**Six-axis robot arm for hire, 20 kg**

**Who and why**
- A rental firm hires out robots that load presses for 3 to 12 months at a time. Each site brings new operators, crashes and a new layout.
- It needs a floor-standing six-axis industrial robot arm with a mounting plate and a flat suction tool.

**Performance**
- Payload 20 kg, with its centre up to 80 mm ahead of the tool flange and 80 mm off its axis.
- Reach 1.65 m to the wrist centre.
- Joint speeds, from the base outward: 175, 175, 175, 360, 360 and 500°/s.
- The base joint uses a full 360° turn and has a hard stop at each end.
- Blanks are placed to ±0.5 mm. The suction tool lifts 2 kg blanks with vacuum 0.7 bar below atmosphere.

**Fit**
- Tool flange to ISO 9409-1-40-4-M6.
- Stands on an 800 × 600 mm pedestal top.
- With the wrist straight, and without tool or hoses, the last 400 mm behind the wrist centre passes a 220 mm round opening.
- At most 300 kg without plate, tool and controller.
- The separate controller cabinet supplies 400 V motor power and 24 V.

**Use**
- Two shifts, oil mist and scale, 5 to 45 °C.
- Two fitters exchange a robot within an hour, and the new one finds the old position.
- After a crash, an operator can free each joint by hand, but never by accident.
- Safety to ISO 10218-1.

**Business**
- 1,500 a year.
- Factory cost at most €9,000 without controller.
- The maker is a medium-series machine builder with welding, sheet metal, machining, grinding, painting and assembly. Foundries, forges, moulders, gear makers, and drive and electronics suppliers are on call.

**Design reasoning**

**1. What the load asks of each joint**

20 kg weighs 196 N. Its centre lies 85 + 80 mm ahead of axis 5 and 80 mm aside, so 183 mm away: 36 N m on axes 4 and 5. Axis 6 holds 196 N × 80 mm = 16 N m. Its drive passes through axis 5 and loads that joint's gears too: together up to 196 N × (165 + 80) mm = 48 N m. The shafts of axes 5 and 6 load axis 4's gears in the same way: up to about 42 N m.

For axes 2 and 3 I take the arm stretched level, with estimated masses of 45 kg (lower arm), 30 kg (elbow), 23 kg (forearm) and 4 kg (tilt body and flange). Axis 2 then holds about 1,000 N m and axis 3 about 330 N m.

**2. Links that give 1.65 m**

The shoulder stands 150 mm ahead of axis 1. The lower arm is 700 mm long. The forearm axis runs 115 mm above the elbow, and the wrist centre lies 795 mm along it. Reach is 150 + 700 + √(115² + 795²) = 1,653 mm.

A balancer would relieve axis 2, but 1,000 N m is within a 1,225 N m reducer, so it would only add mass and cost. The lower arm is one-sided. A fork would need a second bearing at each joint. The elbow housing comes back over the centre plane, so the payload does not hang to one side of axis 1.

**3. Bought reducers carry the big joints**

Axes 1 to 3 use cycloidal reducers whose own main bearings carry the arm. Planetary gearboxes with plain output shafts would need separate slewing bearings, which the cost aim speaks against. Axes 1 and 2 share one motor type, and axes 4 to 6 another.

| Axis | Holds, N m | Gearing rated / peak, N m | Motor × ratio, N m | Motor rpm at full speed |
|---|---|---|---|---|
| 1 | – | 980 / 2,450 | 11 × 135.7 = 1,490 | 3,960 |
| 2 | 1,000 | 1,225 / 3,060 | 11 × 141 = 1,550 | 4,110 |
| 3 | 330 | 410 / 1,030 | 4.5 × 126 = 567 | 3,680 |
| 4 | 42 | 52 / 100 | 1.3 × 42 = 55 | 2,520 |
| 5 | 48 | 52 / 100 | 1.3 × 43.3 = 56 | 3,080 |
| 6 | 16 | 25 / 50 | 1.3 × 37.9 = 49 | 5,850 |

The motors may run at 4,500 rpm on axes 1 to 3 and 6,000 rpm on axes 4 to 6. The last two rows include what axes 4 and 5 add when all wrist joints turn together.

**4. Cables through axis 1**

A motor on axis 1 itself would block the cables. It stands 150 mm behind and drives a hollow reducer through 46 and 104 teeth of module 2. The pitch line runs at π × 0.092 m × 3,960 / 60 = 19 m/s, so the flanks are ground. The cables rise through a fixed sleeve of 47 mm bore, and a lip seal on its outside keeps the oil in.

**5. A full turn with a hard stop**

A fixed pin would cost its own width of travel. This pin rocks 22° each way on a pivot, so the lug passes the half turn from both sides before it stops, at an estimated ±181°.

At the drive's peak the lug pushes with 2,450 N m / 0.19 m = 12.9 kN, about 45 mm above the pocket's edge: 580 N m. The 26 mm neck of S355 yields fully at 26³ / 6 × 345 = 1,010 N m. It survives the drive and bends in a crash, and a bent pin is cheap to replace. Axes 2 and 3 stop on polyurethane pads.

A crash at full speed asks too much of it. Stretched and loaded, the arm has about 155 kg m² round axis 1 and brings ½ × 155 × 3.05² = 720 J, without turret and drive. That bends the neck by 720 / 1,010 = 0.71 rad, or 41° on top of the 22°, and the lug can slip over the pin. Pin and lug must be resized to stop the arm from full speed and still allow the full turn; pocket and reducer have to be worked out for the higher force.

**6. A wrist that enters the press**

A 112 mm long motor on the tilt axis, outside the fork, would reach at least 144 mm from the forearm axis; the opening allows 110. Motors behind the wrist would fit, but their power and resolver cables would have to follow ±400° of roll.

So all three wrist motors stand in the elbow. Axis 4 turns the forearm tube. Axes 5 and 6 run through it on concentric shafts, 22 mm outside and 12 mm inside, to spur gears and bevel sets in the fork. The farthest edge is that of the side covers: √(81² + 51²) = 96 mm from the axis, a 191 mm circle.

The price is twist. Under 16 N m at the flange the inner shaft winds up by 0.11° there, or 0.16 mm at 80 mm.

**7. Iron where stiffness counts, aluminium far out**

Over 740 mm, with I ≈ 0.9 × 10⁶ mm⁴, the payload bends the slim forearm by 196 × 740³ / (3 × 170,000 × 0.9 × 10⁶) = 0.17 mm. Aluminium would give 0.4 mm, most of the placing tolerance. So the tube is ductile iron, as are base, turret and lower arm. The elbow and wrist housings are short and stiff, and save mass in aluminium A356.

The tube runs in two angular-contact bearings 56 mm apart. Axis 3's peak loads each with 1,030 / 0.056 = 18.4 kN, against 32 kN.

**8. Exchange and rescue on site**

- The base has three feet, which sit without rocking on a plate left as rolled.
- One dowel places the base. A second, in a slot, only clocks it. Six M16 screws hold it.
- Axis 2's peak alone pulls 3,060 / 0.347 m = 8.8 kN on one foot, or 4.4 kN a screw.
- Power, signals and air plug in at the rear. A lifting loop is cast on the turret.
- Every motor has a brake, and six buttons in the base release them singly. Their flat boots reach the switches only when a fingertip presses them below the panel's face. Once released, axis 2 or 3 can drop under the arm's weight, so the arm must be slung or propped first. A warning beside the buttons isn't in the model yet and must be added.
- A battery keeps the turn counts, and milled marks restore each zero.

**9. Harness**

A 22 mm conduit carries the power and brake cores of motors 3 to 6. The sensor cable and air tube are tied beside it. It runs round the turret, along the slot in the lower arm, and in a free loop past axis 3. No wire passes axis 4.

**10. The suction tool**

A 5 mm aluminium blade on a bolted adapter carries two 80 mm cups, 90 mm apart. They hold 2 × 5,027 mm² × 0.07 N/mm² = 704 N, 36 times the weight of a 2 kg blank. The swing asks for this size, not the weight.

Axis 1 at full speed and full reach pulls the blank outwards with 2 × 3.05² × 1.9 = 35 N. Two 25 mm cups would hold 69 N and, dry, at a friction of 0.5, resist only 0.5 × (69 − 20) = 25 N. In oil I reckon with a friction of 0.1: the 80 mm cups then resist 0.1 × (704 − 20) = 68 N, nearly twice the pull. The price is 170 × 80 mm of flat room on the blank.

Starting and braking push the blank sideways too. With only a blank on, the arm has about 100 kg m² round axis 1, so the drive's peak of 2,450 N m could give some 24 rad/s², or 2 × 24 × 1.9 = 91 N, and throw an oily blank. The controller must therefore hold axis 1 to 10 rad/s² with oily blanks: that adds 38 N, together √(35² + 38²) = 52 N.

**Making**
- Large housings: sand cast on cores, then milled and drilled. At 1,500 a year this avoids metal dies. It asks for draft, walls of about 7 mm, and lugs that can be fed or chilled.
- Spur gears: hobbed, case-hardened, flanks ground by a gear maker. Bevel gears: bought as lapped sets.
- Shafts, flange, rings and spacers: turned; the seats on shafts and flange are ground.
- Sheet covers and mounting plate: laser cut. Gaskets: die cut.
- Motors, reducers, bearings, seals, connectors: bought.

**Assembly and service**
1. Join reducer 1, turret and base, and bolt them to the plate.
2. Fit boards, connector box, stop pin and motor 1.
3. Add reducer 2, motor 2 and the lower arm.
4. Build elbow, forearm and wrist on a bench. Shim the bevel gears, and slide each wrist motor to its backlash before tightening.
5. Fit reducer 3, lift the upper arm on, and add motor 3.
6. Lay the harness, fill with oil, set the zeros, fit the tool.

Oil rooms have fill and drain plugs. The tilt body is greased through two plugs.

**Check against the brief**

The model below still has the old axis 1 stop, which must be changed before it is released.
- Payload: met for holding torque. On axis 5 the tilt body and flange add at most 39 N × 85 mm = 3 N m to the 48, which makes 51 of 52 N m. The gears' strength must still be worked out, and their life tested.
- Reach: met, 1,653 mm. Speeds: met, by motor speed.
- Full turn: to be measured with the resized stop; ±181° is estimated for the present one. Its hard stops: missed at full speed with 20 kg.
- ±0.5 mm: to be tested, and the tightest target. Estimated play is 4.4, 4.3 and 7.5 minutes of arc at axes 4, 5 and 6. Axis 5's play alone is 0.38 mm at the far cup. Each minute of arc lost in reducer 1 adds 0.57 mm there at full reach, so its maker must state the figure and all six axes must be summed before release.
- 2 kg blanks: met by sum for a level blank held at its middle, at rest and in a full-speed swing at full reach, dry or oily, if the controller holds axis 1 to 10 rad/s² with oily ones; other poses, fast moves and emergency stops to be tested, also with oily blanks.
- Flange: met, four M6 and a 6 mm dowel hole on a 40 mm circle, round a 25 mm bore. Pedestal: met, 705 × 520 mm of 800 × 600 mm, without mating plugs. Opening: met, 191 of 220 mm.
- Mass: met by estimate, 272 kg of at most 300 kg; to be weighed.
- Cabinet supply: met, with 400 V motors and 24 V brakes and boards.
- ISO 10218-1: missed by the axis 1 stop and the lack of a warning beside the brake buttons; the rest to be tested.
- Exchange time and position, bearing and harness life in two shifts, sealing, temperature and brake release: to be tested.
- Cost: not costed; suppliers' quotes and shop hours must be added up against €9,000 before release. Iron castings, shared motors, reducers that double as joint bearings and an unmilled plate serve it.

Weak spots still open:
- The mounting plate bars the last 37° of axis 2, where the arm would strike it before its pad. The controller must shut this off with a safety-rated limit.
- The suction tube does not allow whole turns of axes 4 and 6. With this tool on, the controller must keep both within the tube's slack.
- Two thick places in the elbow's barrel are fed through thinner wall, so first castings need checking for voids.

design.py (build123d, millimetres) builds the pieces and their assembly, and ends with product, the parts list, where each made piece names the folder of its shop programs. Its other words: bodies: what moves as one, the first standing still; joins: how the copies of a body hold; joints: a tree, each at 0 in the pose drawn; stops: copies that meet at the end of a range; couples: gears, screws, belts and cables; followers: pushed along until they touch; cables: drawn only; order: each copy with the way it comes from, and how far; show: about six seconds of the product at work; stands: false if it is held, hung or bolted down; mounted: what a wall, door or bench holds; pushed: stays until it is moved on; bends: pressed aside as the other moves; yearly: how many are made in a year; spec: the ratings, loads, sizes and flows of such a product; drives: what moves each axis; tools: tool points with their payload. Part 1 of 5:

FILE: design.py
"""Six-axis industrial robot, 20 kg at 1.65 m, with a flat suction tool, on its mounting plate."""

import math
from functools import cache
from typing import NamedTuple

from build123d import *


X, Y, Z = Vector(1, 0, 0), Vector(0, 1, 0), Vector(0, 0, 1)
PITCH = {3: 0.5, 4: 0.7, 5: 0.8, 6: 1, 8: 1.25, 10: 1.5, 12: 1.75, 16: 2, 20: 1.5, 32: 1.5}  # ISO 261 coarse, and EN 60423 for the glands
CLEAR = {3: 3.4, 4: 4.5, 5: 5.5, 6: 6.6, 8: 9, 10: 11, 16: 18}  # ISO 273
LEAD_IN = 0.5
SLIP = 0.03  # off a pilot that slides into its bore
TIGHT = 0.06  # on a sleeve that is pressed
SEATED = 0.01  # the mean grip of a bearing on a k5 seat
GRIP = 0.02  # of a pressed dowel, ring or hub
END_PLAY = 0.4  # behind the bearing that floats
CLAMP_GAP = 0.6  # under a cap or gear that clamps bearing rings: a pair of them may be 0.3 narrow
SHIMMED_GAP = 0.8  # the same where the stack holds a picked shim or a third ring
MARK = (10, 3, 1.5)  # zero marks: length, width, depth. A pair stands in line at the zero of each axis, to set its turn count by


class Holes(NamedTuple):
    """Like holes. out points out of the metal; kind is drill, ream or tap; head is a counterbore (diameter, depth)."""
    spots: list
    out: Vector
    d: float
    depth: float
    kind: str = "drill"
    through: bool = False
    head: tuple = None


class Seat(NamedTuple):
    """A stepped bore with a lead-in: steps of (diameter, depth from the mouth)."""
    at: tuple
    out: Vector
    steps: list


class Gear(NamedTuple):
    module: float
    teeth: int
    width: float
    shift: float = 0
    mate: int = 0  # teeth of the other gear of a bevel pair
    thinned: float = 0.01  # off each ground or lapped tooth: half of the mesh's backlash

    @property
    def tip(self):
        return self.module * (self.teeth / 2 + 1 + self.shift)


class Key(NamedTuple):
    """DIN 6885 A, on +x of a shaft of diameter d, with its middle at z."""
    d: float
    width: int
    length: int
    z: float


class Reducer(NamedTuple):
    """z = 0 is the face that seats on the housing, and the output looks up."""
    pilot: float
    flange: float
    flange_t: float
    circle: float
    screw: int
    back: float
    length: float
    carrier: float
    spigot: float
    out_circle: float
    out_screw: int
    out_angles: tuple
    dowel_r: float
    bore: float
    ratio: float
    jack: float


class Motor(NamedTuple):
    """z = 0 is the flange's face, and the shaft points down."""
    side: float
    length: float
    flange_t: float
    pilot: float
    bolts: float
    screw: int
    shaft: float
    shaft_l: float
    lid: float
    key: float


def face_at(origin, out):
    """The plane through origin that looks along out."""
    return Plane(origin, x_dir=Y if abs(Vector(out).X) > 0.9 else X, z_dir=out)


def polar(r, angle, centre=(0, 0)):
    return centre[0] + r * math.cos(math.radians(angle)), centre[1] + r * math.sin(math.radians(angle))


def evenly(count, start=0):
    return tuple(start + 360 * k / count for k in range(count))


def fan(count, step, middle):
    return tuple(middle + step * (k - (count - 1) / 2) for k in range(count))


def on_face(origin, out, points):
    return [face_at(origin, out).from_local_coords(p) for p in points]


def circle_of(origin, out, diameter, angles):
    return on_face(origin, out, [polar(diameter / 2, a) for a in angles])


def corners(a, b):
    return [(a / 2, b / 2), (-a / 2, b / 2), (-a / 2, -b / 2), (a / 2, -b / 2)]


def centres(a, b):
    return a.module * (a.teeth + b.teeth) / 2


def round_turret(r, angle, z, out):
    """A plane that looks along out, with its x running anticlockwise round axis 1."""
    ahead, out = Vector(*polar(1, angle + 90)), out.normalized()
    return Plane((*polar(r, angle), z), x_dir=ahead - out * ahead.dot(out), z_dir=out)


# ---- Axes
SHOULDER_X, SHOULDER_Z, ARM_L, ELBOW_UP, FOREARM_L, WRIST_L = 150, 445, 700, 115, 795, 85
A1, A2, A3, A4, A5, A6 = 35, 37, -19, 65, -37, -59
RANGES = [(-180, 180), (-95, 155), (-180, 75), (-400, 400), (-120, 120), (-400, 400)]

# ---- Bought drives
SPIGOT_H, CASE_SCREWS, PILOT_H = 4, 16, 6
REDUCER_1 = Reducer(222, 264, 22, 244, 8, 22, 58, 200, 100, 160, 10, evenly(12, 15), 64, 78, 60, 0)
REDUCER_2 = Reducer(196, 234, 22, 213, 8, 30, 50, 182, 90, 160, 10, fan(15, 13, 270) + fan(3, 13, 90), 56, 22, 141, 22.5)
REDUCER_3 = Reducer(130, 160, 16, 145, 6, 20, 39, 118, 50, 100, 8, fan(11, 17, 90) + fan(3, 17, 270), 33, 18, 126, -22.5)
BIG_MOTOR = Motor(128, 277, 12, 110, 102.5, 8, 24, 46, 30, 8)  # screws on a 145 circle
ELBOW_MOTOR = Motor(112, 185, 10, 95, 92, 6, 19, 40, 26, 6)  # on a 130 circle
WRIST_MOTOR = Motor(60, 112, 6, 50, 49.5, 4, 17, 13, 14, 0)  # on a 70 circle

# ---- Bearings and seals: bore, outside, width
BEARINGS = {"6900": (10, 22, 6), "6901": (12, 24, 6), "6804": (20, 32, 7), "6906": (30, 47, 9), "NK18": (15, 26, 16), "HK1512": (15, 21, 12),
            "71901": (12, 24, 6), "7202": (15, 35, 11), "7002DB": (15, 32, 18), "7006DB": (30, 55, 26), "71914": (70, 100, 16)}
SHAFT_BUSH, BUSH_DEPTH = (12, 14, 15), 36  # ISO 3547, between the long shafts, and the depth of its H7 seat: under the outer shaft's bearing
SLEEVE_SEAL, TUBE_SEAL, WRIST_SEAL, OUTER_SEAL, INNER_SEAL = (55, 72, 8), (90, 110, 8), (40, 50, 4), (22, 28, 4), (12, 16, 3)
SEAL_LEAD = (36.8, 3.5)  # DIN 3760: the cone that leads a lip on to a 40 shaft, its small end and its length
RING_CORD, RING_GROOVE = 2, (2.6, 1.6)  # O-rings, and their grooves' width and depth: squeezed 20%
RING_Z = -4.3  # where the groove in a pilot starts
FACE_RING, MOTOR_RING = 110, 55  # over the O-rings round axis 1 and under the wrist motors
GASKET, GASKET_GAP = 1, 0.8  # flat rubber, free and squeezed
FOAM, FOAM_W, REBATE = 3, 4.5, (5.5, 2)  # foam gaskets, and their rebates' width and depth: squeezed 33%
SHIM = 0.5  # as drawn; each is picked from 0.3 to 0.7 in steps of 0.02, to set one bevel gear's mounting distance or a pair of bearings' preload
SHIMS = {"Shim": (25, 35), "Side shim": (22, 32), "Tip shim": (17, 24), "Mitre shim": (30, 42)}  # DIN 988

# ---- Gears
# The wrist's meshes on fixed centres have 0.06 of backlash, which takes 0.08 of centre error. Motors 4 to 6 slide on their plate,
# and are screwed down where their mesh has 0.04. That leaves 4.4, 4.3 and 7.5 minutes of arc of play at axes 4, 5 and 6.
MOTOR_SLIDE = 0.2  # each way
TURN_PINION, CENTRE_GEAR = Gear(2, 46, 16, thinned=0.04), Gear(2, 104, 14, thinned=0.04)
MOTOR_PINION, REAR_WHEELS = Gear(1, 12, 10, 0.4, thinned=0.02), {n: Gear(1, teeth, 8, -0.4, thinned=0.02) for n, teeth in ((4, 84), (5, 96), (6, 84))}
ROLL_PINION, ROLL_WHEEL = Gear(1.5, 12, 20, 0.4, thinned=0.03), Gear(1.5, 72, 18, -0.4, thinned=0.03)
FRONT_PINION, SIDE_WHEEL = Gear(1, 38, 9, thinned=0.03), Gear(1, 58, 8, thinned=0.03)
BEVEL_PINION, CROWN, MITRE = Gear(2, 11, 13, mate=39), Gear(2, 39, 13, mate=11), Gear(2, 22, 10, mate=22)
BEVEL_ANGLE, BEVEL_ADDENDUM, BEVEL_DEDENDUM = 22.5, 0.8, 1  # the spiral teeth of the lapped sets are drawn straight
KEY_DEPTHS = {3: (1.8, 1.4), 4: (2.5, 1.8), 5: (3, 2.3), 6: (3.5, 2.8), 8: (4, 3.3)}  # in shaft and hub, by the key's width

# ---- Harness
CLAMP, CLAMP_SCREWS, HOSE_IN_CLAMP = (28, 54, 32), 40, (3, 14)
HOSE, SENSOR_CABLE, AIR_TUBE = BUNDLE = (22, (0, 0)), (9, (-12, 10)), (6, (-13.5, -4))  # diameter, and place beside the hose
TIE, CLIP = (4.8, 1.2, 0.3), (12, 1.8, 0.3)  # width, thickness, and how far it bites into the jackets
HOSE_IN_TIE, HOSE_IN_CLIP = (-18.2, -18, 90), (-26.5, 12.6, 196)  # from the screw's seat: across, out, and the bundle's turn
POWER_IN_CLAMP, SENSOR_IN_CLAMP = [(8, 14), (-8, 14)], [(3, 5), (-3, 5)]  # the cables of motors 1 and 2

# ---- Mounting plate and base
PLATE_T, PLATE_FRONT, PLATE_REAR, PLATE_W = 25, 295, -400, 520
PLATE_INSET = 38
FOOT_ANGLES, FOOT_BOLTS, FOOT_H, FOOT_TIP, FOOT_W, NOTCH_W, NOTCH_R = evenly(3), (215, 248), 42, 280, 100, 44, 192
BASE_LIFT, BASE_TOP, BASE_ROOF, BASE_RIM = 3, 182, 160, (213, 108)
BOWL = [(0, BASE_LIFT), (188, BASE_LIFT), (*BASE_RIM, 10), (201, 138, 8), (129, 147, 8), (126, BASE_TOP), (0, BASE_TOP)]
FLOOR_D, FLOOR_Z, FLOOR_HOLE, SHEET = 336, 10, 296, 3
BOWL_ROOM = [(0, 0), (FLOOR_HOLE / 2, 0), (FLOOR_HOLE / 2, 22), (182, 24, 6), (202, 106, 8), (194, 127, 6), (116, 137, 10), (110, BASE_ROOF - 2, 6), (0, BASE_ROOF - 2)]
PAD_ANGLES = fan(7, 22.5, 90) + fan(7, 22.5, -90)
PAD_Z, PAD_W, PAD_END, PAD_CIRCLE = 150, 24, 198, 340
NAME_FIELD = ((52, 102), (-93, 27), 1.5)  # sunk into the bowl: heights, first angle and span, depth
BOX_REAR, BOX_W, BOX_TOP, BOX_WALL = -312, 256, 178, 10
BOX_SIDE = [(BOX_REAR, BASE_LIFT), (-130, BASE_LIFT), (-130, 70), (-232, BOX_TOP, 10), (BOX_REAR, BOX_TOP)]
BOX_MID, BOX_MOUTH, BOX_SCREWS = (BOX_TOP + BASE_LIFT) / 2, (212, 131), (230, 149)
TOWER_Y, TOWER_W, TOWER_TOP = 53, 64, 172  # one width from foot to top, with wall round the pin's pocket
TOWER_SIDE = [(140, 30), (258, 30), (258, 52, 8), (198, TOWER_TOP, 10), (140, TOWER_TOP)]
STOP_R, STOP_ANGLE, STOP_PIN_D, STOP_PIN_H = 180, 17, 36, 76  # the pin ends 9 under the harness that sweeps over it
STOP_SHANK, STOP_NECK, STOP_TAIL, STOP_PAD = 26, 28, 9, (20, 10)  # the neck reaches past the pocket's edge, holds the drive's peak, and bends in a crash before pocket, pivot or lug give
PIVOT, PIVOT_DROP, STOP_POCKET, STOP_SWING = (10, 50), 20, (44.3, 27, 38), 22  # the pin rocks, so that axis 1 makes its whole turn
STOP_PLANE = Plane((*polar(STOP_R, STOP_ANGLE), TOWER_TOP - PIVOT_DROP), x_dir=(*polar(1, STOP_ANGLE), 0), z_dir=Z)
SHELF_X, SHELF_Y, SHELF_Z, SHELF, CLAMPS_Y, EARTH_Y = -262, 17, 24, (34, 142), (0, 58), -42  # for the harness's two clamps and the earth screw
PANEL_X, PANEL, PANEL_WINDOW = -269, (66, 236), (48, 176)
BUTTON_STEP, BUTTON_HOLE = 22, 10
BASE_BOLTS = Holes([Vector(*polar(r, a), FOOT_H) for a in FOOT_ANGLES for r in FOOT_BOLTS], Z, CLEAR[16], FOOT_H, through=True)
BASE_STOP_TAPS = Holes(circle_of((0, 0, PAD_Z), Z, PAD_CIRCLE, PAD_ANGLES[1:]), Z, 10, 10, "tap")
BASE_PIVOT = Holes([STOP_PLANE.from_local_coords((42, 0))], STOP_PLANE.x_dir, PIVOT[0] - GRIP, 68, "ream")
BASE_CLAMP_TAPS = Holes([Vector(SHELF_X, y + s * CLAMP_SCREWS / 2, SHELF_Z) for y in CLAMPS_Y for s in (1, -1)], Z, 6, 12, "tap")
BASE_EARTH_TAP = Holes([Vector(SHELF_X, EARTH_Y, SHELF_Z)], Z, 5, 12, "tap")
BASE_PANEL_TAPS = Holes(on_face((PANEL_X, 0, BOX_TOP), Z, corners(48, 216)), Z, 5, BOX_WALL, "tap", True)
BASE_BOX_TAPS = Holes(on_face((BOX_REAR, 0, BOX_MID), X, corners(*BOX_SCREWS)), -X, 6, 14, "tap", True)
BASE_FLOOR_TAPS = Holes(circle_of((0, 0, FLOOR_Z), Z, 316, evenly(6, 30)), -Z, 6, 13, "tap", True)
BASE_CARRIER_HOLES = Holes(circle_of((0, 0, BASE_ROOF - 3), Z, REDUCER_1.out_circle, REDUCER_1.out_angles), -Z, CLEAR[10], BASE_TOP - BASE_ROOF + 3, through=True, head=(18, 3))
BASE_DOWEL = Holes([Vector(REDUCER_1.dowel_r, 0, BASE_TOP)], Z, 6 - GRIP, 8, "ream")
GUIDES_AT = [Vector(*polar(sum(FOOT_BOLTS) / 2, s * (FOOT_ANGLES[1] - 8)), 0) for s in (1, -1)]  # the plate's two dowels
BASE_GUIDE = Holes(GUIDES_AT[:1], -Z, 12, 16, "ream")  # it places the base
GUIDE_SLOT, GUIDE_FLOOR = (14, BASE_GUIDE.d), Plane(GUIDES_AT[1] + Z * BASE_GUIDE.depth, x_dir=Y, z_dir=-Z)  # it points at that hole, and only clocks the base
BASE_FOOT_TAP = Holes([Vector(FOOT_TIP - 3, 0, 24)], X, 8, 12, "tap")
BASE_GREASE_HOLE = Holes([Vector(176, TOWER_Y - TOWER_W / 2, TOWER_TOP - 8)], -Y, 5, 12, through=True)
DRAIN_WAY = Vector(*polar(1, FOOT_ANGLES[1]))  # the oil beside the sleeve runs out through the neck
BASE_DRAIN = Holes([DRAIN_WAY * 128 + Z * (BASE_TOP - 15)], DRAIN_WAY, 10, 14, "tap")
BASE_OIL_WAYS = [Holes(BASE_DRAIN.spots, DRAIN_WAY, 8, 90), Holes([DRAIN_WAY * 43 + Z * (BASE_TOP - 9)], Z, 6, 6)]
SLEEVE_D, SLEEVE_BORE, SLEEVE_COLLAR, SLEEVE_Z = SLEEVE_SEAL[0], 47, 60, (BASE_ROOF, BASE_TOP - 9, BASE_TOP - 5, 302)
BASE_SEAT = Seat((0, 0, BASE_TOP), Z, [(REDUCER_1.spigot, 9), (SLEEVE_D, 25)])
PLATE_TAPS = Holes([Vector(p.X, p.Y, PLATE_T) for p in BASE_BOLTS.spots], Z, 16, PLATE_T, "tap", True)
PLATE_DOWELS = Holes([p + Z * PLATE_T for p in GUIDES_AT], Z, BASE_GUIDE.d - GRIP, 17, "ream")
PLATE_ANCHORS = Holes(on_face(((PLATE_FRONT + PLATE_REAR) / 2, 0, PLATE_T), Z, corners(PLATE_FRONT - PLATE_REAR - 2 * PLATE_INSET, PLATE_W - 2 * PLATE_INSET)), Z, 13.5, PLATE_T, through=True)

# ---- Connector box and boards
HOOD_L, HOOD_WALL, HOOD_END, HOOD_WINDOW = 77, 5.5, 8, (184, 124)
HOOD_HOLES = Holes(on_face((0, 0, HOOD_L), Z, corners(*BOX_SCREWS)), Z, CLEAR[6], HOOD_END + 1, through=True, head=(11, 2))
HOOD_TAPS = Holes(on_face((0, 0, HOOD_L), Z, corners(206, 110) + [(0, 73), (0, -73)]), Z, 5, HOOD_END, "tap", True)
CONNECTOR_PLATE = (220, 160)
POWER_AT, SIGNAL_AT, AIR_AT, BATTERY_AT = (-54, 28), (0, 42), (12, 11), (61, 29)
POWER_SOCKET, SIGNAL_SOCKET = (57, 64, 49), (22, 34, 26)  # barrel, flange, screws
BATTERY, BATTERY_SCREWS = (56, 32, 18), 44  # round two 14.5 x 50.5 cells
BOARD_T, STANDOFF_H = 1.6, 12
MEASURE_BOARD, MEASURE_AT, MEASURE_SCREWS = (170, 56), (0, -31), corners(160, 46) + corners(36, 24)
BRAKE_BOARD, BRAKE_SCREWS = (168, 42), corners(158, 32) + [(0, 16), (0, -16)]
BRAKE_IN, BRAKE_OUT = (70, 0), (-38, -15)  # plugs
SIGNAL_IN, BATTERY_IN, SENSORS_IN = (0, -21), (64, -21), [(x, 21) for x in (-63, -38, -15, 6, 27, 48, 64)]  # plugs

# ---- Turret
SKIRT_Z, SKIRT_BORE, DISC_R, TURRET_FACE = 181, 272, 157, BASE_TOP + REDUCER_1.length
DISC = [(0, SKIRT_Z), (143, SKIRT_Z), (DISC_R, 226, 30), (DISC_R, 256, 20), (146, 280, 25), (118, 300, 40), (0, 308)]
MOTOR_1_X, MOTOR_1_Z, SEAT_UNDER, SEAT_HALF = -centres(TURN_PINION, CENTRE_GEAR), 320, 266, BIG_MOTOR.side / 2 + 2
UPRIGHT = [(-72, 262), (126, 240), (228, 352, 40), (190, 520, 20), (78, 552, 20), (-26, 502, 20), (-70, 492, 16)]
UPRIGHT_NEAR, UPRIGHT_FAR, BARREL_R, BARREL_NEAR, BARREL_FAR = 46, 38, 129, 62, 42
LOOP = [(-26, 480), (90, 520), (90, 577, 10), (-20, 571, 30)]
LOOP_EYE, LOOP_T = [(-2, 510, 5), (58, 553, 5), (0, 553, 14)], 20
STOP_LUG_R, STOP_LUG_Z = (184, 216), 214
BUTTRESS, BUTTRESS_X = [(-58, 270), (-58, 234), (-36, 234, 10), (8, 270)], (-207, -189)  # behind the stop lug, over the pin's top
MARK_BLOCK, MARK_BLOCK_Y = [(112, 555), (166, 555), (166, 608, 6), (112, 602, 6)], 60
GAUGE_COVER, GAUGE_COVER_T, GAUGE_SCREWS, GAUGE_FACE = (32, 14, 3), 2, [(-11, 0), (11, 0)], face_at((131, -MARK_BLOCK_Y, 593), -Y)  # over the threads for the calibrating gauge
SHOULDER_LUGS, SHOULDER_LUG_Y = (((120, 172), (198, 219)), ((120, 160), (266, 282))), 104
GEAR_1_Z, GEAR_ROOM_Z = 275, 292
TURRET_ROOM = [(-60, 312, 8), (62, 312, 8), (22, 400, 30), (26, 505, 8), (-58, 478, 10)]
TURRET_WINDOW = (-18, 385, 56, 90)  # x, z, width, height
ENTRY, ENTRY_PLANE = (120, 86, 12), Plane((TURRET_WINDOW[0], BARREL_FAR, TURRET_WINDOW[1]), x_dir=-X, z_dir=Y)  # the plate that seals the window
ENTRY_HOSE, ENTRY_POWER, ENTRY_SENSOR = (-4, 26), [(10, -6), (-10, -6)], [(14, -24), (-14, -24)]
POWER_D, SENSOR_D = 12, 4  # a main motor's cable, and a resolver's
SKIRT_POCKET, SKIRT_POCKET_Y = (26, 12, 3, (59, 235)), 134
TURRET_CLAMP = face_at((2, -158, 280), -Y).location * Rot(0, 0, 20)
TIE_PAD_R, TIE_PAD_H, TIE_PAD_WIDTHS, PAD_DRAFT = 159, 27, (20, 32), 1.5
TIE_SEATS = [round_turret(153, angle, 277, Z - Y * math.tan(math.radians(PAD_DRAFT))) for angle in (214, 240)]  # the pads' tops
CLIP_R, CLIP_ANGLE, SEAT_SLOPE = 196, 163, 2 / SEAT_HALF
CLIP_SEAT = round_turret(CLIP_R, CLIP_ANGLE, SEAT_UNDER - SEAT_SLOPE * (SEAT_HALF - polar(CLIP_R, CLIP_ANGLE)[1]), Y * SEAT_SLOPE - Z)  # under the motor's seat
SHOULDER = Vector(SHOULDER_X, 0, SHOULDER_Z)
TURRET_SEAT_1 = Seat((0, 0, TURRET_FACE), -Z, [(REDUCER_1.pilot, GEAR_ROOM_Z - TURRET_FACE)])
TURRET_SEAL_SEAT = Seat((0, 0, GEAR_ROOM_Z), -Z, [(SLEEVE_SEAL[1], SLEEVE_SEAL[2] + 0.5), (58, 21)])
TURRET_MOTOR_SEAT_1 = Seat((MOTOR_1_X, 0, MOTOR_1_Z), Z, [(BIG_MOTOR.pilot, MOTOR_1_Z - GEAR_1_Z + 3)])
TURRET_SEAT_2 = Seat(SHOULDER - Y * BARREL_NEAR, -Y, [(REDUCER_2.pilot, REDUCER_2.back + 3)])
TURRET_MOTOR_SEAT_2 = Seat(SHOULDER + Y * BARREL_FAR, Y, [(BIG_MOTOR.pilot, 25)])
TURRET_TAPS_1 = Holes(circle_of(TURRET_SEAT_1.at, Z, REDUCER_1.circle, evenly(CASE_SCREWS, 180 / CASE_SCREWS)), -Z, 8, 15, "tap")
TURRET_TAPS_2 = Holes(circle_of(TURRET_SEAT_2.at, Y, REDUCER_2.circle, evenly(CASE_SCREWS, 180 / CASE_SCREWS)), -Y, 8, 15, "tap")
TURRET_MOTOR_TAPS_1 = Holes(on_face(TURRET_MOTOR_SEAT_1.at, Z, corners(BIG_MOTOR.bolts, BIG_MOTOR.bolts)), Z, 8, 15, "tap")
TURRET_MOTOR_TAPS_2 = Holes(on_face(TURRET_MOTOR_SEAT_2.at, Y, corners(BIG_MOTOR.bolts, BIG_MOTOR.bolts)), Y, 8, 15, "tap")
TURRET_CLAMP_TAPS = Holes([(TURRET_CLAMP * Pos(0, s * CLAMP_SCREWS / 2)).position for s in (1, -1)], -Y, 6, 12, "tap")
TURRET_PLUGS = Holes([SHOULDER + Vector(0, BARREL_FAR, s * 78) for s in (1, -1)], Y, 10, 24, "tap", True)
TURRET_FILL = Holes([Vector(0, 84, 304)], Z, 10, 304 - GEAR_ROOM_Z, "tap", True, (18, 3))
TURRET_DRAIN = Holes([Vector(0, DISC_R, TURRET_FACE + REDUCER_1.back + 3)], Y, 10, 21, "tap", head=(18, 9))
TURRET_OIL_WAY = Holes(TURRET_DRAIN.spots, Y, 8, DISC_R - REDUCER_1.pilot / 2 + 1, through=True)  # its sill lies 1 under the gear room's floor
TURRET_ENTRY_TAPS = Holes(on_face(ENTRY_PLANE.origin, Y, corners(50, 86)), Y, 5, 13, "tap", True)
TURRET_SKIRT_TAP = Holes([Vector(6, -154, 212)], -Y, 10, 11, "tap")
TURRET_GAUGE_TAPS = Holes([GAUGE_FACE.from_local_coords(p) for p in GAUGE_SCREWS], -Y, 4, 11, "tap")
TURRET_LUG_TAP = Holes([Vector(-199, -71, 248)], -Y, 5, 8, "tap")
TURRET_STRAP_TAPS = [Holes([seat.origin], seat.z_dir, 5, 10, "tap") for seat in (*TIE_SEATS, CLIP_SEAT)]
BASE_MARK, TURRET_MARKS = Plane((0, 142, BASE_TOP - 3), Y, Z), [Plane((0, 142, SKIRT_Z), Y, -Z), Plane((SHOULDER_X, -MARK_BLOCK_Y, 602), Z, -Y)]

# ---- Lower arm: z runs from axis 2 to axis 3
ARM_PARTING, ARM_WALL, ARM_FLANGE_T = -130, 7, 24
ARM_FACE_2, ARM_FACE_3 = -BARREL_NEAR - REDUCER_2.length, -122
ARM_FLANGE_2, ARM_FLANGE_3, NOSE_2, NOSE_3 = 100, 70, 67, 40
ARM_ROWS = [(-104, 95, -115, -158, -180), (60, 95, -115, -171, -194), (230, 93, -116, -177, -200), (400, 88, -118, -177, -199), (570, 76, -124, -171, -189), (775, 60, -126, -162, -174)]  # z, half width, back, edge, crown
ARM_OVALS = [(70, 44, 21), (662, 32, 20)]  # z, half width, half height
ARM_SLOT, ARM_DROP_HOLES = (318, 236, 52), [(-42, 18), (716, 16)]
ARM_BOSS_Y, ARM_BOSS_D, BOSS_BLEND = -201, 24, 4
ARM_CLAMPS = [face_at((14, -201, 142), -Y).location * Rot(0, 0, 104), face_at((20, -191, 584), -Y).location * Rot(0, 0, 58)]
CLAMP_PAD, CLAMP_PAD_Y = (CLAMP[0] + 4, CLAMP[1] + 34), 14
ARM_BOSS_TAPS = Holes(on_face((0, ARM_BOSS_Y, 312), Y, corners(114, 205)), -Y, 8, 22, "tap", True)
ARM_CLAMP_TAPS = Holes([(c * Pos(0, s * CLAMP_SCREWS / 2)).position for c in ARM_CLAMPS for s in (1, -1)], -Y, 6, 16, "tap", True)
ARM_HOLES_2 = Holes(circle_of((0, ARM_FACE_2 - ARM_FLANGE_T - 3, 0), -Y, REDUCER_2.out_circle, REDUCER_2.out_angles), -Y, CLEAR[10], ARM_FLANGE_T + 3, through=True, head=(17, 3))
ARM_HOLES_3 = Holes(circle_of((0, ARM_FACE_3 - ARM_FLANGE_T - 3, ARM_L), -Y, REDUCER_3.out_circle, REDUCER_3.out_angles), -Y, CLEAR[8], ARM_FLANGE_T + 3, through=True, head=(13.8, 3))
ARM_SEATS = [Seat((0, ARM_FACE_2, 0), Y, [(REDUCER_2.spigot, SPIGOT_H + 1)]), Seat((0, ARM_FACE_3, ARM_L), Y, [(REDUCER_3.spigot, SPIGOT_H + 1)])]
ARM_DOWELS = Holes([Vector(REDUCER_2.dowel_r, ARM_FACE_2, 0), Vector(REDUCER_3.dowel_r, ARM_FACE_3, ARM_L)], Y, 6 - GRIP, 8, "ream")
DAMPER, DAMPER_BACK, DAMPER_SCREWS, LUG_DRAFT = (44, 28, 16), 4, 16, 1.5
ARM_STOPS = [(0, 1, 13, 150, 92), (ARM_L, -1, 38, 117, 107)]  # the axis' z and the way to its dampers; their faces' angle, radius and -y
ARM_MARKS = [Plane((0, DAMPER[1] / 2 + 2 - y, z + way * r), Z, Y) for (z, way, _, _, y), r in zip(ARM_STOPS, (170, 117))]

# ---- Elbow housing: the origin is on axis 3, and x runs along the forearm
HOUSE_REAR, HOUSE_FRONT, HOUSE_HALF, HOUSE_TOP, HOUSE_UNDER = -112, 178, 81, 238, 28
HOUSE_SECTION = [(-HOUSE_HALF, HOUSE_UNDER, 26), (0, HOUSE_UNDER - 2), (HOUSE_HALF, HOUSE_UNDER, 26), (HOUSE_HALF, HOUSE_TOP - 1, 52), (0, HOUSE_TOP + 1), (-HOUSE_HALF, HOUSE_TOP - 1, 52)]
BAY = [(-74, 92, 12), (-22, 38, 20), (74, 38, 18), (74, 231, 45), (-74, 231, 45)]
ELBOW_R, ELBOW_NEAR, ELBOW_FAR = 90, -ARM_FACE_3 - REDUCER_3.length, 90
CHIN, CHIN_HALF = [(10, -84), (128, -28, 30), (168, 44), (10, 44)], 58
ELBOW_LUG, ELBOW_LUG_R, ELBOW_LUG_Y = (23, 52), (98, 166), 113
PLATE_X, MOTOR_PLATE_T, LEDGE_T, GEAR_WINDOW, PLATE_DOWEL = 4, 14, 18, (59, 44), (10, 20)
COUNTER_Z = ELBOW_UP + centres(ROLL_PINION, ROLL_WHEEL)
MOTORS_AT = [polar(centres(MOTOR_PINION, REAR_WHEELS[n]), a, (0, z)) for n, a, z in ((4, 210, COUNTER_Z), (5, 39, ELBOW_UP), (6, -58, ELBOW_UP))]
WEB_X, FRONT_WALL_X, TUBE_CORE = (88, 116), 156, 86
TUBE_BEARING, TUBE_SHOULDER, NOSE_SPIGOT = BEARINGS["71914"], 91, PILOT_H
TUBE_BEARINGS_X = (100, HOUSE_FRONT - NOSE_SPIGOT - TUBE_BEARING[2])
THRUST_WASHER = (10, 20, 1.5)
COVER_LUGS = [(s * y, z) for y, z in ((67, 224), (82, 104), (44, 27)) for s in (1, -1)]
COVER_L, COVER_DRAFT, COVER_WALL, COVER_LUG_H = 30, 16, 4.5, 8
HOUSE_SEAT_3 = Seat((0, -ELBOW_NEAR, 0), -Y, [(REDUCER_3.pilot, REDUCER_3.back + 3)])
HOUSE_MOTOR_SEAT = Seat((0, ELBOW_FAR, 0), Y, [(ELBOW_MOTOR.pilot, PILOT_H + 2), (50, 23)])
HOUSE_TUBE_SEAT = Seat((HOUSE_FRONT, 0, ELBOW_UP), X, [(TUBE_BEARING[1] - 2 * GRIP, HOUSE_FRONT - TUBE_BEARINGS_X[0]), (TUBE_SHOULDER, HOUSE_FRONT - WEB_X[0] + 1)])  # P6: still tight when warm
HOUSE_COUNTER_SEAT = Seat((WEB_X[0], 0, COUNTER_Z), -X, [(BEARINGS["HK1512"][1] - 2 * GRIP, BEARINGS["HK1512"][2] + THRUST_WASHER[2])])  # R7, for a drawn cup in light metal
HOUSE_TAPS_3 = Holes(circle_of(HOUSE_SEAT_3.at, Y, REDUCER_3.circle, evenly(CASE_SCREWS, 180 / CASE_SCREWS)), -Y, 6, 17, "tap")
HOUSE_MOTOR_TAPS = Holes(on_face(HOUSE_MOTOR_SEAT.at, Y, corners(ELBOW_MOTOR.bolts, ELBOW_MOTOR.bolts)), Y, 6, 13, "tap")
HOUSE_BOSS_TAPS = Holes([Vector(x, -88, z) for x, z in ((-70, 197), (-70, 117), (94, 197))], -Y, 8, 12, "tap")
BAY_DOMES, BAY_DOME_R = [p + Y * 11 for p in HOUSE_BOSS_TAPS.spots[:2]], 9  # inside the wall, they keep these holes blind
HOUSE_COVER_TAPS = Holes(on_face((HOUSE_REAR, 0, 0), X, COVER_LUGS), -X, 5, 11, "tap")
HOUSE_PLATE_TAPS = Holes(on_face((PLATE_X, 0, 0), X, [(54, 202), (-54, 202), (-66.2, 95), (-20, 47), (63, 55)]), -X, 5, 13.5, "tap")
HOUSE_DOWELS = Holes(on_face((PLATE_X, 0, 0), X, [(-59, 187), (62, 70)]), -X, PLATE_DOWEL[0] - GRIP, 13, "ream")
HOUSE_NOSE_TAPS = Holes(circle_of(HOUSE_TUBE_SEAT.at, X, 128, evenly(6, 30)), X, 5, 11, "tap")
HOUSE_FRONT_PLUG = Holes([Vector(HOUSE_FRONT, 0, 208)], X, 10, HOUSE_FRONT - FRONT_WALL_X, "tap", True)
HOUSE_OIL_WAYS = Holes([Vector(WEB_X[0], 0, z) for z in (58.5, HOUSE_FRONT_PLUG.spots[0].Z)], -X, 6, WEB_X[1] - WEB_X[0], through=True)  # from the plug to the gears
HOUSE_SIDE_PLUG = Holes([Vector(0, ELBOW_FAR, -66), Vector(66, ELBOW_FAR, 0)], Y, 10, 22, "tap", True)
HOUSE_DRAIN = Holes([Vector(70, ELBOW_FAR, 44)], Y, 10, 29, "tap", True)  # at the floor of the wrist gears' room
GLAND_AT, GLAND_D, SENSOR_GLAND_AT, SENSOR_GLAND_D = Vector(-40, 87, 196), 32, Vector(-82, 87, 190), 20
HOUSE_GLAND_TAPS = [Holes([GLAND_AT], Y, GLAND_D, 26, "tap", True), Holes([SENSOR_GLAND_AT], Y, SENSOR_GLAND_D, 18, "tap", True)]
CLAMP_LUG, CHIN_DRAFT = [(118, -30), (177, -20, 8), (177, 44), (118, 44)], 3
HOUSE_CLAMP = face_at((CLAMP_LUG[1][0], 0, 10), X).location * Rot(0, CHIN_DRAFT, 0) * Pos(30, 0)  # on the lug's draft, on the far side, which leaves the loop over axis 3 a wide bend
HOUSE_CLAMP_TAPS = Holes([(HOUSE_CLAMP * Pos(0, s * CLAMP_SCREWS / 2)).position for s in (1, -1)], Plane(HOUSE_CLAMP).z_dir, 6, 12, "tap")
HOUSE_PAD = Vector(129, -85, 196)
PAD_FEED = Vector(WEB_X[1], BAY_DOMES[0].Y, HOUSE_PAD.Z)  # a dome inside the wall, through which the web feeds the pad as it freezes
HOUSE_MARK = Plane((0, -ELBOW_NEAR, 3 - ELBOW_R), Z, -Y)
NOSE_D, NOSE_T = 148, 12
NOSE_MARK = Plane((0, -NOSE_D / 2, NOSE_T - 3), Z, -Y)

# ---- Forearm: x as in the elbow housing, on axis 4
WRIST_X, FLARE_FLOOR, SIDE_Y = 625, 586, centres(FRONT_PINION, SIDE_WHEEL)
HUB_X, TUBE_END = HOUSE_FRONT + NOSE_T + 2, TUBE_BEARINGS_X[0] + CLAMP_GAP
TUBE = [(76, HUB_X), (76, 222, 60), (57, 324, 10), (47, 334, 6), (39.5, 440, 400), (37, 566)]  # radius, x
TUBE_ROOM = [(19, TUBE_END), (19, 124), (26, 132), (26, 202), (69, 204, 6), (69, 222), (51, 318, 8), (40, 330), (33, 440), (30, 562, 8), (11, 572), (11, FLARE_FLOOR)]
FLARE = [(548, 35, 35, 2), (562, 46, 38.5, 2), (574, 72, 42, 2.4), (586, 85, 48, 2.8), (600, 87, 53, 3), (612, 87, 54, 3), (WRIST_X, 87, 54, 3)]  # x, half width, half height, fullness
FLARE_ROOM_R, FLARE_WAIST = 31, 44
WRIST_SCREWS, WRIST_PINS = corners(44, 86), [(0, 44), (0, -44)]
FLARE_LIP, FLUTE, FLUTE_FLOOR = 14, (56, 19, 3.2), 36
TUBE_WRIST_HOLES = Holes(on_face((WRIST_X - FLARE_LIP, 0, 0), X, WRIST_SCREWS), -X, CLEAR[8], FLARE_LIP, through=True)
TUBE_FILL = Holes([Vector(WRIST_X - 20, SIDE_Y, 55)], Z, 10, 26, "tap", True)
TUBE_DOWELS = Holes(on_face((WRIST_X, 0, 0), X, WRIST_PINS), X, 6, 8, "ream")
SHAFT_WAY, SEAL_DEPTH = 25, 12  # round the outer shaft, and down to its seals
TUBE_FRONT_SEAT = Seat((FLARE_FLOOR, 0, 0), X, [BEARINGS["6804"][1:], (OUTER_SEAL[1], SEAL_DEPTH), (SHAFT_WAY, 17)])
WHEEL_CIRCLE, TUBE_PILOT = 56, (44, 8)
TUBE_WHEEL_TAPS = Holes(circle_of((TUBE_END, 0, 0), X, WHEEL_CIRCLE, evenly(8)), -X, 6, 17, "tap")
TUBE_WHEEL_DOWELS = Holes(circle_of((TUBE_END, 0, 0), X, WHEEL_CIRCLE, evenly(2, 22.5)), -X, 6 - GRIP, 8, "ream")
TUBE_MARK = Plane((HUB_X + 3, 0, -TUBE[0][0]), X, -Z)
WHEEL_X, ROLL_WHEEL_X, SHAFT_5_BEARING_X = {4: 6, 6: 18, 5: 28}, 66, 53  # rear faces
PINION_5_X, PINION_6_X, COLLAR, HUB_L = 599, 613, 4, 22
SHAFT_5, SHAFT_6, PINION_SHANK = (22, 20, 13.5), 12, (10, 18)

# ---- Wrist: the origin is the wrist centre
WRIST_BACK, CHEEK_IN, CHEEK_OUT, CHEEK_R, CROTCH_X, CROTCH_R = WRIST_X - FOREARM_L, 32, 73, 52, -71, 11
WRIST_ROWS = [(WRIST_BACK, 87, 53, 3), (-150, 86, 53, 3.1), (-120, 83, 52, 3.3), (-80, 78, 50, 3.6), (-40, 72, 48, 4), (0, 69, 48, 4)]
CROWN_ROOM_D, CROWN_BACK, CROWN_HUB = 82, 66, WRIST_SEAL[0]
WRIST_CHEEK_SEATS = [Seat((0, s * CHEEK_OUT, 0), Y * s, [(CROWN_ROOM_D, 34.5), (WRIST_SEAL[1], 34.5 + WRIST_SEAL[2]), (48, 42)]) for s in (1, -1)]
KEEPER_D, KEEPER_T, KEEPER_BORE, KEEPER_CIRCLE, KEEPER_RECESS, SIDE_BEARING_DEPTH = 52, 6, 27, 42, 7, 8.5  # sunk, to clear the side wheels
WRIST_KEEPER_SEATS = [Seat((WRIST_BACK, s * SIDE_Y, 0), -X, [(KEEPER_D + 1, KEEPER_RECESS)]) for s in (1, -1)]
WRIST_SIDE_SEATS = [Seat(X * KEEPER_RECESS + s.at, -X, [(BEARINGS["7002DB"][1], SIDE_BEARING_DEPTH - KEEPER_RECESS + BEARINGS["7002DB"][2] + SHIM)]) for s in WRIST_KEEPER_SEATS]
SIDE_HEAD_X, SIDE_WHEEL_L = 42, 30
WRIST_SIDE_BORES = Holes([Vector(s.at) for s in WRIST_KEEPER_SEATS], -X, 25.5, 142, head=(26.5, 111.5))
WRIST_NEEDLE_SEATS = Holes(WRIST_SIDE_BORES.spots, -X, BEARINGS["NK18"][1] - GRIP, -WRIST_BACK - SIDE_HEAD_X)  # bored N7
INNER_BEARING_X = PINION_6_X + HUB_L
WRIST_SHAFT_SEAT = Seat((WRIST_BACK, 0, 0), -X, [(BEARINGS["6900"][1], INNER_BEARING_X - WRIST_X + BEARINGS["6900"][2]), (18, 18)])
WRIST_TAPS = Holes(on_face((WRIST_BACK, 0, 0), X, WRIST_SCREWS), -X, 8, 18, "tap")
WRIST_DOWELS = Holes(on_face((WRIST_BACK, 0, 0), X, WRIST_PINS), -X, 6 - GRIP, 8, "ream")
WRIST_KEEPER_TAPS = Holes([p for s in WRIST_SIDE_SEATS for p in circle_of(s.at, X, KEEPER_CIRCLE, evenly(4, 45))], -X, 5, 11.5, "tap")
WRIST_COVER_D, WRIST_COVER_T, WRIST_COVER_CIRCLE = 102, 8, 92
WRIST_COVER_TAPS = [Holes(circle_of(s.at, Y, WRIST_COVER_CIRCLE, evenly(6, 30)), s.out, 4, 9, "tap") for s in WRIST_CHEEK_SEATS]
WRIST_OIL_WAYS = Holes(on_face((WRIST_BACK, 0, 0), X, corners(2 * SIDE_Y, 48)), -X, 12, 142)  # from the plug to the spur gears and both crown wheels
WRIST_DRAIN = Holes([Vector(-145, -SIDE_Y, -55)], -Z, 10, 28, "tap", True)
SCOOP, SCOOP_Z, SCOOP_SLOPE = (96, 50, 16, (-32, 0)), 45, 6  # both broad faces run down into the fork
TILT_HALF, TILT_R, TILT_NOSE, CAP_T, MITRE_BACK, MITRE_FACE, MITRE_BORE = 31, 31, 62, 7.5, 24, 14.5, 12
CAP_SCREWS, CROWN_CIRCLE, CROWN_PILOT, MITRE_CIRCLE, PIN = corners(48, 48), 30, (18, 3), 21, 5
NOSE_BEARING_X, TIP_BEARING_Y = TILT_NOSE - PILOT_H - BEARINGS["7006DB"][2], 12
TILT_NOSE_SEAT = Seat((TILT_NOSE, 0, 0), X, [(BEARINGS["7006DB"][1], TILT_NOSE - NOSE_BEARING_X), (48, 45.5), (38, 48)])
TILT_CROSS_SEAT = Seat((0, TILT_HALF, 0), Y, [(BEARINGS["6906"][1], TILT_HALF + TIP_BEARING_Y), (BEARINGS["71901"][1], TILT_HALF + TIP_BEARING_Y + BEARINGS["71901"][2] + SHIM), (CROWN_PILOT[0], 2 * TILT_HALF)])
TILT_CAP_TAPS = Holes(on_face(TILT_NOSE_SEAT.at, X, CAP_SCREWS), X, 4, 10, "tap")
TILT_CROWN_TAPS = Holes(circle_of((0, -TILT_HALF, 0), Y, CROWN_CIRCLE, evenly(6, 30)), -Y, 5, 9, "tap")
TILT_DOWELS = Holes(circle_of((0, -TILT_HALF, 0), Y, CROWN_CIRCLE, evenly(3, 60)), -Y, PIN, 7, "ream")
TILT_PLUGS = [Holes([Vector(6, 0, s * TILT_R)], Z * s, 6, 10, "tap", True) for s in (1, -1)]  # new grease goes in at one, and drives the old out at the other
CHEEK_MARK, TILT_MARK = Plane((CHEEK_R, CHEEK_IN + 3, 0), Y, X), Plane((CHEEK_R + 3, TILT_HALF, 0), X, Y)

# ---- Tool flange to ISO 9409-1-40-4-M6, and the tool
FLANGE_D, FLANGE_T, FLANGE_CIRCLE, FLANGE_BORE = 50, 14, 40, (25, 6)
FLANGE_TAPS = Holes(circle_of((0, 0, WRIST_L), Z, FLANGE_CIRCLE, evenly(4, 45)), Z, 6, 9.5, "tap")
FLANGE_DOWEL = Holes([Vector(0, FLANGE_CIRCLE / 2, WRIST_L)], Z, 6, 8, "ream")
FLANGE_END_TAP = Holes([Vector(0, 0, MITRE_FACE + SHIMMED_GAP)], -Z, 6, 12, "tap")
FLANGE_MARK, CAP_MARK = Plane((FLANGE_D / 2, 0, WRIST_L - FLANGE_T + 3), Z, X), Plane((TILT_HALF + 1, 0, CAP_T), X, Z)
ADAPTER_D, ADAPTER_T, TONGUE = 63, 12, (44, 10, 40)
BLADE, BLADE_T, BLADE_START = (64, 209), 5, 22
BLADE_SCREWS, CUPS_AT = [(-12, 40), (12, 40)], [(0, 125), (0, 215)]
CUP_D, CUP_THREAD = 80, (13.157, 1.337)  # the cups hold an oily blank in a full-speed swing; G1/4: diameter and pitch
ADAPTER_TAPS = Holes([Vector(x, TONGUE[1] / 2, z) for x, z in BLADE_SCREWS], Y, 5, TONGUE[1], "tap", True)

ADAPTER_HOLES = Holes(circle_of((0, 0, ADAPTER_T), Z, FLANGE_CIRCLE, evenly(4, 45)), Z, CLEAR[6], ADAPTER_T, through=True, head=(11, 4))
ADAPTER_DOWEL = Holes([Vector(0, FLANGE_CIRCLE / 2, 0)], -Z, 6 - GRIP, 8, "ream")


# ---- Features

def outline(points):
    """A polygon; a third number rounds that corner."""
    with BuildSketch() as sketch:
        Polygon(*[p[:2] for p in points], align=None)
        for p in points:
            if len(p) > 2:
                fillet(sketch.vertices().sort_by_distance((*p[:2], 0))[0], p[2])
    return sketch.sketch.face()


def disc(d, at=(0, 0)):
    with BuildSketch() as sketch:
        with Locations(at):
            Circle(d / 2)
    return sketch.sketch.face()


def oblong(a, b, r=0, at=(0, 0)):
    return outline([(at[0] + u, at[1] + v, r)[:3 if r else 2] for u, v in corners(a, b)])


def slot(length, width, at=(0, 0), angle=0):
    with BuildSketch() as sketch:
        with Locations(at):
            SlotOverall(length, width, rotation=angle)
    return sketch.sketch.face()


def hexagon(across):
    return outline([polar(across / math.sqrt(3), a) for a in evenly(6)])


def sector(radii, angles, r, centre=(0, 0)):
    (r0, r1), (a0, a1) = radii, angles
    return outline([(*polar(q, a, centre), r) for q, a in ((r0, a0), (r1, a0), (r1, a1), (r0, a1))])


def grown(shape, by):
    return Face(shape.outer_wire().offset_2d(by))


def belt(circles):
    """The outline of a belt round circles of (diameter, centre), which are given anticlockwise."""
    pairs = list(zip(circles, [*circles[1:], circles[0]]))
    leans = [math.degrees(math.atan2(q[1] - p[1], q[0] - p[0]) - math.acos((a - b) / 2 / math.dist(p, q))) for (a, p), (b, q) in pairs]
    with BuildSketch() as sketch:
        with BuildLine():
            for ((a, p), (b, q)), lean, next_lean in zip(pairs, leans, leans[1:] + leans[:1]):
                Line(polar(a / 2, lean, p), polar(b / 2, lean, q))
                CenterArc(q, b / 2, lean, (next_lean - lean) % 360)
        make_face()
    return sketch.sketch.face()


def prism(shape, plane, start, end, mode=Mode.ADD):
    """Extrudes a flat shape from start to end along the plane's normal."""
    extrude(plane.offset(start).location * shape, end - start, dir=plane.z_dir, mode=mode)


def drafted(shape, height, draft=1.5, edge=0):
    """A boss on z = 0 that narrows as it leaves that plane, with its far edge rounded."""
    if height < 0:
        return drafted(shape, -height, draft, edge).mirror(Plane.XY)
    boss = Solid.extrude_taper(shape, Z * height, draft)
    return boss.fillet(edge, boss.faces().sort_by(Axis.Z)[-1].edges()) if edge else boss


def boss(shape, plane, height, draft=1.5, edge=0, mode=Mode.ADD):
    add(plane.location * drafted(shape, height, draft, edge), mode=mode)


def blend(a, b, r, mode=Mode.ADD):
    """Adds two solids with a fillet along the seam between them."""
    both = (a + b).solid()
    add(both.fillet(r, [e for e in both.edges() if all(s.shell().distance_to(e @ 0.5) < 1e-3 for s in (a, b))]), mode=mode)


def equipment_bosses(casting, holes, root=20):
    """A round boss under each hole, blended into the wall."""
    for p in holes.spots:
        blend(casting.part, face_at(p, holes.out).offset(-root).location * drafted(disc(ARM_BOSS_D + 4), root, 7, 2), BOSS_BLEND, Mode.REPLACE)


def turn(profile, plane=Plane.XY, mode=Mode.ADD):
    """Revolves a profile of (radius, height) about the plane's normal."""
    revolve(plane.location * Plane.XZ.location * outline(profile), Axis(plane.origin, plane.z_dir), mode=mode)


def stepped(start, steps, bore=0, edge=LEAD_IN):
    """The profile of a shaft or ring from its steps of (diameter, end), with both ends chamfered; a cone has its other diameter third."""
    points, z = [], start
    for d, end, *cone in steps:
        points, z = points + [p for p in ((d / 2, z), ((cone or [d])[0] / 2, end)) if p not in points], end
    (r0, z0), (r1, z1), r = points[0], points[-1], bore / 2
    outside = [(r0 - edge, z0), (r0, z0 + edge), *points[1:-1], (r1, z1 - edge), (r1 - edge, z1)]
    return outside + ([(r + edge, z1), (r, z1 - edge), (r, z0 + edge), (r + edge, z0)] if bore else [(0, z1), (0, z0)])


def drill_depth(holes):
    """How deep the drill's full diameter goes: past a blind thread or reamed length."""
    return holes.depth + (0 if holes.through else {"drill": 0, "ream": 1, "tap": 2.5 * PITCH.get(holes.d, 0)}[holes.kind])


def drill_size(holes):
    return {"drill": holes.d, "ream": round(holes.d - 0.2, 1), "tap": round(holes.d - PITCH.get(holes.d, 0) + 0.01, 1)}[holes.kind]


def drill(*patterns):
    for holes in patterns:
        steps = ([holes.head] if holes.head else []) + [(holes.d, holes.depth)]
        if drill_depth(holes) > holes.depth:
            steps.append((drill_size(holes), drill_depth(holes)))
        profile, z = [(0, 0)], 0
        for d, depth in steps:
            profile, z = profile + [(d / 2, -z), (d / 2, -depth)], depth
        tool = Solid.revolve(Plane.XZ.location * outline(profile + [(0, -z)]), 360, Axis.Z)
        add([face_at(p, holes.out).location * tool for p in holes.spots], mode=Mode.SUBTRACT)


def bore(*seats):
    for seat in seats:
        profile, z = [(0, 0), (seat.steps[0][0] / 2 + LEAD_IN, 0)], LEAD_IN
        for d, depth in seat.steps:
            profile, z = profile + [(d / 2, -z), (d / 2, -depth)], depth
        turn(profile + [(0, -z)], face_at(seat.at, seat.out), Mode.SUBTRACT)


def pierce(spots, d, thickness):
    add([Solid.make_cylinder(d / 2, thickness, Plane((*p, 0))) for p in spots], mode=Mode.SUBTRACT)


def flowing(rows):
    """A loft along x through full ovals: x, half width, half height, fullness (2 is an ellipse)."""
    def oval(x, a, b, n):
        radius = lambda t: (abs(math.cos(t)) ** n + abs(math.sin(t)) ** n) ** (-1 / n)
        turns = [math.radians(t) for t in evenly(32, 45)]
        return Face(Wire([Edge.make_spline([Vector(x, a * radius(t) * math.cos(t), b * radius(t) * math.sin(t)) for t in turns], periodic=True, parameters=list(range(33)))]))
    loft([oval(*row) for row in rows])


def half_tooth(r, gear, teeth, pressure=20):
    """Half the angle that an involute tooth spans at radius r, in degrees."""
    pitch_r, angle = gear.module * teeth / 2, math.radians(pressure)
    involute = lambda q: math.tan(a := math.acos(min(pitch_r * math.cos(angle) / q, 1))) - a
    thickness = gear.module * (math.pi / 2 + 2 * gear.shift * math.tan(angle)) - gear.thinned
    return math.degrees(thickness / 2 / pitch_r + involute(pitch_r) - involute(r))


def cut_teeth(gear, start):
    """Spur teeth in a blank from z = start, one tooth on +x."""
    root, top = gear.tip - 2.25 * gear.module, gear.tip + 0.02
    foot = max(root, gear.module * gear.teeth / 2 * math.cos(math.radians(20)))
    side = lambda r, s: Vector(*polar(r, s * (180 / gear.teeth - half_tooth(r, gear, gear.teeth))), start)
    edges = [Edge.make_spline([side(foot + share * (top - foot), s) for share in (0, 0.1, 0.3, 0.6, 1)]) for s in (1, -1)]
    lines = [[side(top, 1), Vector(top + gear.module, 0, start), side(top, -1)], [side(foot, 1), *([side(root, 1), side(root, -1)] if foot > root else []), side(foot, -1)]]
    gap = Solid.extrude(Face(Wire(edges + [Edge.make_line(a, b) for line in lines for a, b in zip(line, line[1:])])), Z * gear.width)
    add([Rot(0, 0, a) * gap for a in evenly(gear.teeth, 180 / gear.teeth)], mode=Mode.SUBTRACT)


def cone_of(gear):
    """A bevel gear's pitch angle in radians, cone distance, and the scale of its toe."""
    distance = gear.module * math.hypot(gear.teeth, gear.mate) / 2
    return math.atan2(gear.teeth, gear.mate), distance, 1 - gear.width / distance


def on_cone(gear, height, scale=1):
    """Radius and z of a point on the back cone, height modules over the pitch cone; the apex is the origin."""
    angle, distance, _ = cone_of(gear)
    h = height * gear.module
    return scale * (distance * math.sin(angle) + h * math.cos(angle)), scale * (distance * math.cos(angle) - h * math.sin(angle))


def bevel_rim(gear):
    """The blank's profile over the teeth, from the toe's tip to under the heel."""
    return [on_cone(gear, BEVEL_ADDENDUM, cone_of(gear)[2]), on_cone(gear, BEVEL_ADDENDUM), on_cone(gear, -BEVEL_DEDENDUM - 0.3)]


def bevel_flank(gear, height):
    """A point of the gap on +x at the heel, on its +y flank, by Tredgold's spur gear."""
    teeth = gear.teeth / math.cos(cone_of(gear)[0])
    r = gear.module * (teeth / 2 + height)
    foot = max(r, gear.module * teeth / 2 * math.cos(math.radians(BEVEL_ANGLE)))
    along, across = polar(foot, 180 / teeth - half_tooth(foot, gear, teeth, BEVEL_ANGLE))
    radius, z = on_cone(gear, (along - foot + r) / gear.module - teeth / 2)
    return Vector(radius, across, z)


def bevel_flank_edge(gear, side=1):
    points = [bevel_flank(gear, h) for h in (-BEVEL_DEDENDUM, -0.5, 0, 0.5, BEVEL_ADDENDUM + 0.4)]
    return Edge.make_spline([Vector(p.X, side * p.Y, p.Z) for p in points])


def cut_bevel_teeth(gear):
    """Straight bevel teeth, one tooth on +x."""
    left, right = bevel_flank_edge(gear, 1), bevel_flank_edge(gear, -1)
    heel = Wire([left, Edge.make_line(left @ 1, right @ 1), right, Edge.make_line(right @ 0, left @ 0)])
    ends = [heel.transform_geometry(Matrix([[s, 0, 0, 0], [0, s, 0, 0], [0, 0, s, 0], [0, 0, 0, 1]])) for s in (cone_of(gear)[2] - 0.1, 1.03)]
    gap = Solid.make_loft(ends, ruled=True)
    add([Rot(0, 0, a) * gap for a in evenly(gear.teeth, 180 / gear.teeth)], mode=Mode.SUBTRACT)


def cut_keyway(bore_d, start, end, width):
    reach = bore_d / 2 + KEY_DEPTHS[width][1]
    prism(oblong(reach, width, at=(reach / 2, 0)), Plane.XY, start, end, Mode.SUBTRACT)


def key_floor(key):
    return Plane((key.d / 2 - KEY_DEPTHS[key.width][0], 0, key.z), x_dir=Z, z_dir=X)


def cut_key_seats(*keys):
    for key in keys:
        prism(slot(key.length, key.width), key_floor(key), 0, key.width, Mode.SUBTRACT)


def cut_marks(*faces):
    for face in faces:
        prism(slot(*MARK[:2]), face, -MARK[2], 1, Mode.SUBTRACT)


def cut_groove(d, root, start, width):
    turn([(root / 2, start), (d / 2 + 1, start), (d / 2 + 1, start + width), (root / 2, start + width)], mode=Mode.SUBTRACT)


def pilot_groove(d, top=0):
    return d, d - 2 * RING_GROOVE[1], top + RING_Z, RING_GROOVE[0]


def ring_line(size):
    """The middle of an O-ring's cord."""
    return disc(size - RING_GROOVE[1])


def cut_face_groove(line, plane):
    width, depth = RING_GROOVE
    prism(grown(line, width / 2) - grown(line, -width / 2), plane, -depth, 0, Mode.SUBTRACT)


def cut_rebate(window, plane):
    prism(grown(window, REBATE[0]), plane, -REBATE[1], 0, Mode.SUBTRACT)


def foam_gasket(window):
    with BuildPart() as gasket:
        prism(grown(window, REBATE[0]), Plane.XY, 0, FOAM)
        prism(grown(window, REBATE[0] - FOAM_W), Plane.XY, 0, FOAM, Mode.SUBTRACT)
    return gasket.part


def flat_spots(holes, plane=Plane.XY):
    return [tuple(plane.to_local_coords(p))[:2] for p in holes.spots]


# ---- Base

FLOOR_PLANE, PANEL_PLANE, HOOD_PLANE = face_at((0, 0, FLOOR_Z), -Z), Plane((PANEL_X, 0, BOX_TOP), x_dir=Y, z_dir=Z), Plane.XY.offset(HOOD_L)
FLOOR_OPENING, PANEL_OPENING, HOOD_OPENING = disc(FLOOR_HOLE), oblong(*PANEL_WINDOW[::-1], 5), oblong(*HOOD_WINDOW, 6)


def make_mounting_plate():
    with BuildPart() as plate:
        prism(oblong(PLATE_FRONT - PLATE_REAR, PLATE_W, 5, ((PLATE_FRONT + PLATE_REAR) / 2, 0)), Plane.XY, 0, PLATE_T)
        drill(PLATE_TAPS, PLATE_ANCHORS, PLATE_DOWELS)
    return plate.part


@cache
def base_skin():
    with BuildPart() as box:
        prism(outline(BOX_SIDE), Plane.XZ, -BOX_W, BOX_W)
        boss(oblong(800, BOX_W + 8), Plane.XY, BASE_TOP, 1.2, mode=Mode.INTERSECT)
        fillet([e for e in box.edges() if abs(e.center().Y) > 1 and e.center().Z > 100], 8)
    with BuildPart() as tower:
        prism(outline(TOWER_SIDE), Plane.XZ, -TOWER_Y - TOWER_W, -TOWER_Y + TOWER_W)
        boss(oblong(800, TOWER_W + 5, at=(0, TOWER_Y)), Plane.XY, BASE_TOP, 1.2, mode=Mode.INTERSECT)
        fillet([e for e in tower.edges() if abs(e.center().Y - TOWER_Y) > 1 and e.center().Z > 31 and e.center().X > 141], 6)
    with BuildPart() as base:
        turn(BOWL)
        heights, (first, span), depth = NAME_FIELD
        low, high = [(BOWL[1][0] + (BASE_RIM[0] - BOWL[1][0]) * (z - BASE_LIFT) / (BASE_RIM[1] - BASE_LIFT) - depth, z) for z in heights]
        revolve(Plane.XZ.rotated((0, 0, first)).location * outline([low, (FOOT_TIP, low[1]), (FOOT_TIP, high[1]), high]), Axis.Z, span, mode=Mode.SUBTRACT)
        boss(oblong(28, 14, 4, (-9, 0)), BASE_MARK.offset(-32), 32, 3)
        add(box.part)
        for angle in PAD_ANGLES:  # pads for extra stops
            boss(oblong(PAD_END - 120, PAD_W + 2, 4, ((PAD_END + 120) / 2, 0)), Plane.XY.rotated((0, 0, angle)).offset(PAD_Z - 22), 22, 3)
        for angle in FOOT_ANGLES:
            foot, upright = Plane.XY.rotated((0, 0, angle)), Plane.XZ.rotated((0, 0, angle))
            boss(outline([(170, -FOOT_W / 2 - 6), (FOOT_TIP - 14, -FOOT_W / 2, 22), (FOOT_TIP, 0, 90), (FOOT_TIP - 14, FOOT_W / 2, 22), (170, FOOT_W / 2 + 6)]), foot, FOOT_H, 2, 3)
            prism(outline([(176, 30), (236, 30), (236, 44), (200, 124), (176, 124)]), upright, 8 - FOOT_W / 2, FOOT_W / 2 - 8)  # ribs
            boss(oblong(120, NOTCH_W, 14, (NOTCH_R + 60, 0)), foot.offset(FOOT_H), PAD_Z - FOOT_H, -1.2, mode=Mode.SUBTRACT)  # room for the bolts
        add(tower.part)
    return base.part
